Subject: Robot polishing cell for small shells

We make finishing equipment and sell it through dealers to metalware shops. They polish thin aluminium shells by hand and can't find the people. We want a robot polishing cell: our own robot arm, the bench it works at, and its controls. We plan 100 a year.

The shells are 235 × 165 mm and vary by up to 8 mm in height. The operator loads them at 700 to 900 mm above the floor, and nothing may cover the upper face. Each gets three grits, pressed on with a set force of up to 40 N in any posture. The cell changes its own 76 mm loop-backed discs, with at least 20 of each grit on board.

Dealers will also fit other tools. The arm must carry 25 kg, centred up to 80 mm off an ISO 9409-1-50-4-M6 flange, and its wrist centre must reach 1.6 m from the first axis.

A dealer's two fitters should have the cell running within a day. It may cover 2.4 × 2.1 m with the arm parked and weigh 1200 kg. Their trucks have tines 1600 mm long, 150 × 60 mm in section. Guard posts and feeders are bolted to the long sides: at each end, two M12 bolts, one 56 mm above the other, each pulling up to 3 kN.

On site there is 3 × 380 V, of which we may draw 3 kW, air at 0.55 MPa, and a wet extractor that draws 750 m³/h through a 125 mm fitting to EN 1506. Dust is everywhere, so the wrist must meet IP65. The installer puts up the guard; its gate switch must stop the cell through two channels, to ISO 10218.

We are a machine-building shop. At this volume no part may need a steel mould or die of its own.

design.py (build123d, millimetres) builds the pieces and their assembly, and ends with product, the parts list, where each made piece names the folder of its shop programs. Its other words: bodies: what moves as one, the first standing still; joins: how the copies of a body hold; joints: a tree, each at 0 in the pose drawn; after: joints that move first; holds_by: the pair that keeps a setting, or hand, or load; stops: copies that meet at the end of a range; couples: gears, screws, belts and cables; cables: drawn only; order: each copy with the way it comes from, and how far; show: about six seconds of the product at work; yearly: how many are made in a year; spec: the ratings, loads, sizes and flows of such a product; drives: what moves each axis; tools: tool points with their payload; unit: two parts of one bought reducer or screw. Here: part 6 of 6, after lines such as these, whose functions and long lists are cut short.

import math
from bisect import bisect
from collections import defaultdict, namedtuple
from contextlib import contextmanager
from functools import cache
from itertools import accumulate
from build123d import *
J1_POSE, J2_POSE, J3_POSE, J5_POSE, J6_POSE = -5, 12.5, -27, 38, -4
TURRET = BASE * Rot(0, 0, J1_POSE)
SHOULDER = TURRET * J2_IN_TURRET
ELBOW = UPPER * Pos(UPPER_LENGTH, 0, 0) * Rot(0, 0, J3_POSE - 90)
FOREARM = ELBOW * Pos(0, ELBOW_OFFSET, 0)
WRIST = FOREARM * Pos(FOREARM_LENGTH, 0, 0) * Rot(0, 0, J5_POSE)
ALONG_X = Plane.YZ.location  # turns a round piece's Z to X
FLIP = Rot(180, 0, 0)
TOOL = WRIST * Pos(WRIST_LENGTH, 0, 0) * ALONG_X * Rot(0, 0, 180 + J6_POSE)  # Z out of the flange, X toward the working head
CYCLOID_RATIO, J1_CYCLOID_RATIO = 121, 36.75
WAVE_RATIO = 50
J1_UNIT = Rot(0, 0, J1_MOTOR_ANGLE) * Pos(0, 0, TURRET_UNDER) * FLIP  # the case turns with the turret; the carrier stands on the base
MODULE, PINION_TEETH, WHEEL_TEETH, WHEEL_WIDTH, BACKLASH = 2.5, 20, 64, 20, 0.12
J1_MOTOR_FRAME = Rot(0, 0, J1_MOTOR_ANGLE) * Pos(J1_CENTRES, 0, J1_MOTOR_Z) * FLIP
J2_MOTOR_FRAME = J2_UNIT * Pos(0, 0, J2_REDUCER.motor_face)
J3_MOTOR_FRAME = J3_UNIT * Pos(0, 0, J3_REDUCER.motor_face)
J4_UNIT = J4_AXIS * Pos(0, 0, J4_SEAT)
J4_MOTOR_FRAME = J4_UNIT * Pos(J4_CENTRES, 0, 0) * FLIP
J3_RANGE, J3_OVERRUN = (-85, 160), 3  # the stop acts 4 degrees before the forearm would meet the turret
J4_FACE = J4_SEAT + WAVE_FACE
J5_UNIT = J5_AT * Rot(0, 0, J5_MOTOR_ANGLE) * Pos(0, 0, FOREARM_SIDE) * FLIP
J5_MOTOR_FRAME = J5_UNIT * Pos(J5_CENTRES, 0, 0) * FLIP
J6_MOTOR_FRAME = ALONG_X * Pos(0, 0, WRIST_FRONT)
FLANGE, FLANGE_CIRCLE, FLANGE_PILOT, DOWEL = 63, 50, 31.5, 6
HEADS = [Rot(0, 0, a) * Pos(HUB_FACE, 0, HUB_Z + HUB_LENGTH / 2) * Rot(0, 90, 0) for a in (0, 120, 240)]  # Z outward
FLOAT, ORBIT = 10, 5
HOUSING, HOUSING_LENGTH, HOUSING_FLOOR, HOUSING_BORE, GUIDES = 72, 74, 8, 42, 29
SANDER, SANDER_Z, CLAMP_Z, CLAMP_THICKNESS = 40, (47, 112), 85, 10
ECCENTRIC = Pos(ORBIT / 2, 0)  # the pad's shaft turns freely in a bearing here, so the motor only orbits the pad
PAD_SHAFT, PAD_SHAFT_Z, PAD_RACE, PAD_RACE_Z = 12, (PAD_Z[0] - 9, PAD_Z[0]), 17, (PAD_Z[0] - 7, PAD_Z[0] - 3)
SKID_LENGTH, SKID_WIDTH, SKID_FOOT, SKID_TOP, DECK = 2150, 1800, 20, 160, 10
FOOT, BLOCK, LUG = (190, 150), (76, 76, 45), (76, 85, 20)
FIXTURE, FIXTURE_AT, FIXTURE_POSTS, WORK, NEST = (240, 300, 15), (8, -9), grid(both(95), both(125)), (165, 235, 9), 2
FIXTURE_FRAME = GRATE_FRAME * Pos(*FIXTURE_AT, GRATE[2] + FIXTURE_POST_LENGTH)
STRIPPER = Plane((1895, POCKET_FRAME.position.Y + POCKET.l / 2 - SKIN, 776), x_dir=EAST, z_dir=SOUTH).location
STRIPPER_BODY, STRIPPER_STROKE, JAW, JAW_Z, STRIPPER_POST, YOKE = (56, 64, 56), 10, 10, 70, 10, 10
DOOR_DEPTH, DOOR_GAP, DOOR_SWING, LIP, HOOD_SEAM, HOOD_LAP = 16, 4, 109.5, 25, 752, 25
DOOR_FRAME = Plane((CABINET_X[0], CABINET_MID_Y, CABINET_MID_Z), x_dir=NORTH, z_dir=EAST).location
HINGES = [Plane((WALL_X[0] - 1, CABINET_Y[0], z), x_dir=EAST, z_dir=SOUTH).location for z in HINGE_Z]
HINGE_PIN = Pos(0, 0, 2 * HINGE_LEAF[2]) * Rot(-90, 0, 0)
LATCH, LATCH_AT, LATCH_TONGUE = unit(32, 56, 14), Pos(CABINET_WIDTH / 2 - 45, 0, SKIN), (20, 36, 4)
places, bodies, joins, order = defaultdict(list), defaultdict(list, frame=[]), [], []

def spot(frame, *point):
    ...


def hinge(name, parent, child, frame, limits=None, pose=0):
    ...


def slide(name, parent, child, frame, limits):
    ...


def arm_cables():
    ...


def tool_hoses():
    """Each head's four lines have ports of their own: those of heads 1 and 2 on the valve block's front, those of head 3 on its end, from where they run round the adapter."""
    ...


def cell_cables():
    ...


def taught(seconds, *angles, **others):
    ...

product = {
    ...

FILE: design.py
    "joints": [
        # The bare arm's ranges. In the cell the controller keeps it off skid, bench and cabinet, and holds J5 to 90 and J6 to 150 degrees each way, for the tool and its two lines
        hinge("J1", "frame", "turret", TURRET, (-180, 180), J1_POSE),
        hinge("J2", "turret", "upper arm", SHOULDER, (-165, 90), -J2_POSE),
        hinge("J3", "upper arm", "elbow", ELBOW, J3_RANGE, J3_POSE),
        hinge("J4", "elbow", "forearm", FOREARM * ALONG_X * Pos(0, 0, J4_FACE), (-180, 180)),
        hinge("J5", "forearm", "wrist", WRIST, (-180, 180), J5_POSE),
        hinge("J6", "wrist", "flange", TOOL, (-360, 360), J6_POSE),
        hinge("J1 input", "turret", "J1 input", TURRET * J1_UNIT),
        hinge("J1 rotor", "turret", "J1 rotor", TURRET * J1_MOTOR_FRAME),
        hinge("J2 rotor", "turret", "J2 rotor", TURRET * J2_MOTOR_FRAME),
        hinge("J3 rotor", "elbow", "J3 rotor", ELBOW * J3_MOTOR_FRAME),
        hinge("J4 input", "elbow", "J4 input", ELBOW * J4_UNIT),
        hinge("J4 rotor", "elbow", "J4 rotor", ELBOW * J4_MOTOR_FRAME * FLIP),
        hinge("J5 input", "forearm", "J5 input", FOREARM * J5_UNIT * FLIP),
        hinge("J5 rotor", "forearm", "J5 rotor", FOREARM * J5_MOTOR_FRAME),
        hinge("J6 rotor", "wrist", "J6 rotor", WRIST * J6_MOTOR_FRAME),
        *(slide(f"float {k}", "flange", f"head {k}", TOOL * head * Pos(0, 0, HOUSING_LENGTH), (-FLOAT, 0)) for k, head in enumerate(HEADS, 1)),
        *(hinge(f"spindle {k}", f"head {k}", f"spindle {k}", TOOL * head * Pos(0, 0, SANDER_Z[1])) for k, head in enumerate(HEADS, 1)),
        *(hinge(f"pad {k}", f"spindle {k}", f"pad {k}", TOOL * head * ECCENTRIC * Pos(0, 0, PAD_RACE_Z[0])) for k, head in enumerate(HEADS, 1)),
        hinge("door", "frame", "door", HINGES[0] * HINGE_PIN, (0, DOOR_SWING)) | {"after": {"latch": 90}, "holds_by": ["Latch cam-1", "Cabinet latch wall-1"]},
        hinge("latch", "door", "latch", DOOR_FRAME * LATCH_AT) | {"holds_by": ["Latch cam-1", "Latch case-1"]},
        slide("stripper", "frame", "jaw", STRIPPER * Pos(0, 0, JAW_Z), (0, STRIPPER_STROKE)),
    ],
    "stops": [
        *({"joint": f"float {k}", "at": at, "between": [f"Float piston-{k}", f"Float cylinder-{k}"]} for k in (1, 2, 3) for at in (-FLOAT, 0)),
        {"joint": "door", "at": DOOR_SWING, "between": ["Cabinet door-1", "Arm plate-1"]},
        {"joint": "stripper", "at": 0, "between": ["Stripper piston-1", "Stripper cylinder-1"]},
        {"joint": "stripper", "at": STRIPPER_STROKE, "between": ["Stripper jaw-1", "Stripper anvil-1"]},
    ],
    "couples": [
        {"follows": "J1 input", "drive": "J1", "ratio": -J1_CYCLOID_RATIO, "between": ["J1 reducer centre gear-1", "J1 reducer carrier-1"], "unit": True},
        {"follows": "J1 rotor", "drive": "J1 input", "ratio": -WHEEL_TEETH / PINION_TEETH, "between": ["J1 pinion-1", "J1 wheel-1"]},
        {"follows": "J2 rotor", "drive": "J2", "ratio": CYCLOID_RATIO, "between": ["J2 reducer input gear-1", "J2 reducer output-1"], "unit": True},
        {"follows": "J3 rotor", "drive": "J3", "ratio": -CYCLOID_RATIO, "between": ["J3 reducer input gear-1", "J3 reducer output-1"], "unit": True},
        {"follows": "J4 input", "drive": "J4", "ratio": -WAVE_RATIO, "between": ["Wave generator-2", "Wave unit output-2"], "unit": True},
        {"follows": "J4 rotor", "drive": "J4 input", "between": ["Small pulley-2", "Large pulley-2"], "belt": "J4 belt-1"},
        {"follows": "J5 input", "drive": "J5", "ratio": -WAVE_RATIO, "between": ["Wave generator-1", "Wave unit output-1"], "unit": True},
        {"follows": "J5 rotor", "drive": "J5 input", "between": ["Small pulley-1", "Large pulley-1"], "belt": "J5 belt-1"},
        {"follows": "J6 rotor", "drive": "J6", "ratio": -WAVE_RATIO, "between": ["J6 wave generator-1", "J6 unit output-1"], "unit": True},
    ],
    # The lesser of motor torque x ratio x efficiency and the reducer's own rating. The motors give rated torque up to 3000 rpm, and the top speeds unloaded.
    # In programmed moves the controller holds J2 to 2100 N m, for the 2450 N m that J1's bearing may carry all day; its peak is for stops, when that bearing may carry 4900.
    "drives": [
        *({"joint": joint, "by": [f"{size} motor stator-{k}", f"{size} motor rotor-{k}"], "rated": rated, "peak": peak, "speed": speed, "brake": True} for joint, size, k, rated, peak, speed in [
            ("J1", "J1", 1, 600, 1800, 200), ("J2", "J2", 1, 1180, 3000, 220), ("J3", "J3", 1, 412, 1029, 220),
            ("J4", "Wrist", 3, 52, 127, 380), ("J5", "Wrist", 2, 52, 127, 420), ("J6", "Wrist", 1, 32, 73, 550)]),
        *({"joint": f"float {k}", "by": [f"Float cylinder-{k}", f"Float piston-{k}"], "rated": 50, "peak": 80, "speed": 100} for k in (1, 2, 3)),
        *({"joint": f"spindle {k}", "by": [f"Sander-{k}", f"Sander spindle-{k}"], "rated": 0.2, "peak": 0.4, "speed": 9000 * 6} for k in (1, 2, 3)),
        {"joint": "stripper", "by": ["Stripper cylinder-1", "Stripper piston-1"], "rated": 300, "peak": 400, "speed": 100},
    ],
    "tools": [{"on": "Tool flange-1", "at": spot(TOOL, 0, 0, 0), "payload_kg": 25}],  # the sander's own mass is part of this payload
    "order": order,
    # Mains, 3 x 380 V 16 A, all in 2.5 mm2: rear of the skid, mains terminal, main switch and breaker on the door, two contactors in series, then from drive to drive. A 2 A breaker guards the 24 V supply's lead.
    # Earth: the mains' earth goes first to the bar on the bulkhead. From there a wire runs to each drive, the supply, door, hood and skid, and a sheathed one of 16 mm2 to the bench and to the arm's base. Each motor's lead has its earth core.
    # Six drives of 30 A peak. Each feeds one motor and its 24 V brake (J1 to J3 by the 16 mm cable, J4 to J6 by a 14 mm one: 30 of the power connector's 40 poles) and reads its encoder.
    # The drives share one DC link, in 2.5 mm2. What the axes give back in braking goes through one drive's chopper into the resistor, whose lead has cores for earth and for its thermal switch; if that opens, the contactors drop.
    # Signal cable, 14 mm: six encoders, and the tool's 24 V, six valves, force set-point and three float positions (37 of 41 poles).
    # The harness carries the cores of J3 to J6 and of the valve board as one cable; a wrist motor's power, brake and encoder cores are one lead
    # 24 V 10 A: controller (2.5 A), drives' logic (1.8 A), two fans, valve island, disc sensor, valve board and tool; through the safety module, six brakes (3.4 A), contactors and dump valve.
    # Stop: the buttons on door and pendant, the pendant's enabling switch, and the guard socket each open both channels of the safety module. It opens the drives' safe torque off and the brakes' feed,
    # and drops both contactors, whose mirror contacts it reads back, and the dump valve, which vents all air.
    # The cell runs inside the installer's guard, whose gate switch and stop buttons plug into the guard socket; the pendant's lead reaches outside it
    # 3.6 V: the battery board keeps the encoders' turn counts.
    # Air, 0.55 MPa: filter regulator, dump valve, then the valve island (stripper, vacuum ejector) and a 10 mm hose up the arm, 8 mm from the elbow to the tool's valve block.
    # One sander runs at a time, on 0.46 MPa. The work pushes that head back, and its sensor tells how far.
    # A steady 0.08 MPa on every float cylinder's rod side bears the head's weight in any posture, and draws the head in when its float valve is off. Against it the proportional regulator sets 0 to 50 N at the pad.
    "cables": [*arm_cables(), *tool_hoses(), *cell_cables()],
    "show": [
        # Coarse head: two strokes over the shell, pressed on by its float cylinder
        taught(0.6, -6.9, 4.9, -19.9, -14.5, 17.3, 12.3, float_1=-5, spindle_1=720),
        taught(0.6, 2.1, 6.2, -21.4, -3.5, 16.7, 6, spindle_1=2160),
        taught(0.3, 2.4, 0.8, -15, -3.3, 15.7, 5.9, spindle_1=2880),
        taught(0.6, -6, -0.2, -13.8, -13.6, 16.3, 12, spindle_1=4320),
        # Up, roll the fine head down, and one more stroke
        taught(0.4, -2.1, 7.8, -15.1, -9.7, 9.2, 10.6, float_1=0),
        taught(0.5, -2.1, 7.8, -15.1, -9.7, 9.2, -109.4),
        taught(0.4, -6.4, 2.4, -17, -14, 17, -107.8, float_2=-5, spindle_2=720),
        taught(0.6, 2.2, 3.7, -18.5, -3.4, 16.2, -114, spindle_2=2160),
        # Down the stripper's blade, which pinches the worn disc while the pad pulls away; then down the holder's funnel onto the stack for a new one
        taught(0.3, 3.1, 9, -14.8, -16.6, 8.5, -104.4, float_2=0),
        taught(0.7, 25, -21.5, 33.6, -19.9, -108.8, 2),
        taught(0.3, 24, -22.8, 28.6, -21, -102.6, 3.4),
        taught(0.2, stripper=STRIPPER_STROKE),
        taught(0.2, 22.1, -20.2, 29.2, -20.8, -105, 0.6),
        taught(0.2, 23.8, -17, 38, -19.6, -113.2, -0.9),
        taught(0.6, 39.57, 0.89, 5.48, 25.43, -2.15, -137.07, stripper=0),
        taught(0.2, 39.57, -1.17, 2.26, 22.7, 2.68, -133.6),
        taught(0.2, 39.57, -1.7, 1.63, 22.19, 3.75, -132.93, float_2=-5),
        taught(0.1, 39.57, -1.17, 2.26, 22.7, 2.68, -133.6, float_2=0),
        taught(0.2, 39.57, 0.89, 5.48, 25.43, -2.15, -137.07),
        taught(0.7, 0, 0, 0, 0, 0, 0),
    ],
    "spec": {
        "grams": 1050000,
        "size": [SKID_LENGTH, SKID_WIDTH + 2 * LUG[2], None],
        "volts": 380,
        "watts": 3000,
        "flows": [{"of": "air", "bar": 0.6, "in": spot(FIXTURE_FRAME, 0, 0, FIXTURE[2] - NEST - 1), "out": spot(FIXTURE_FRAME, 0, 0, -19), "bore": 5}],  # the fixture's vacuum; all other air runs in hoses and bought valves
        "mates": [["Tool flange-1", f"PCD {FLANGE_CIRCLE}"]],
    },
}
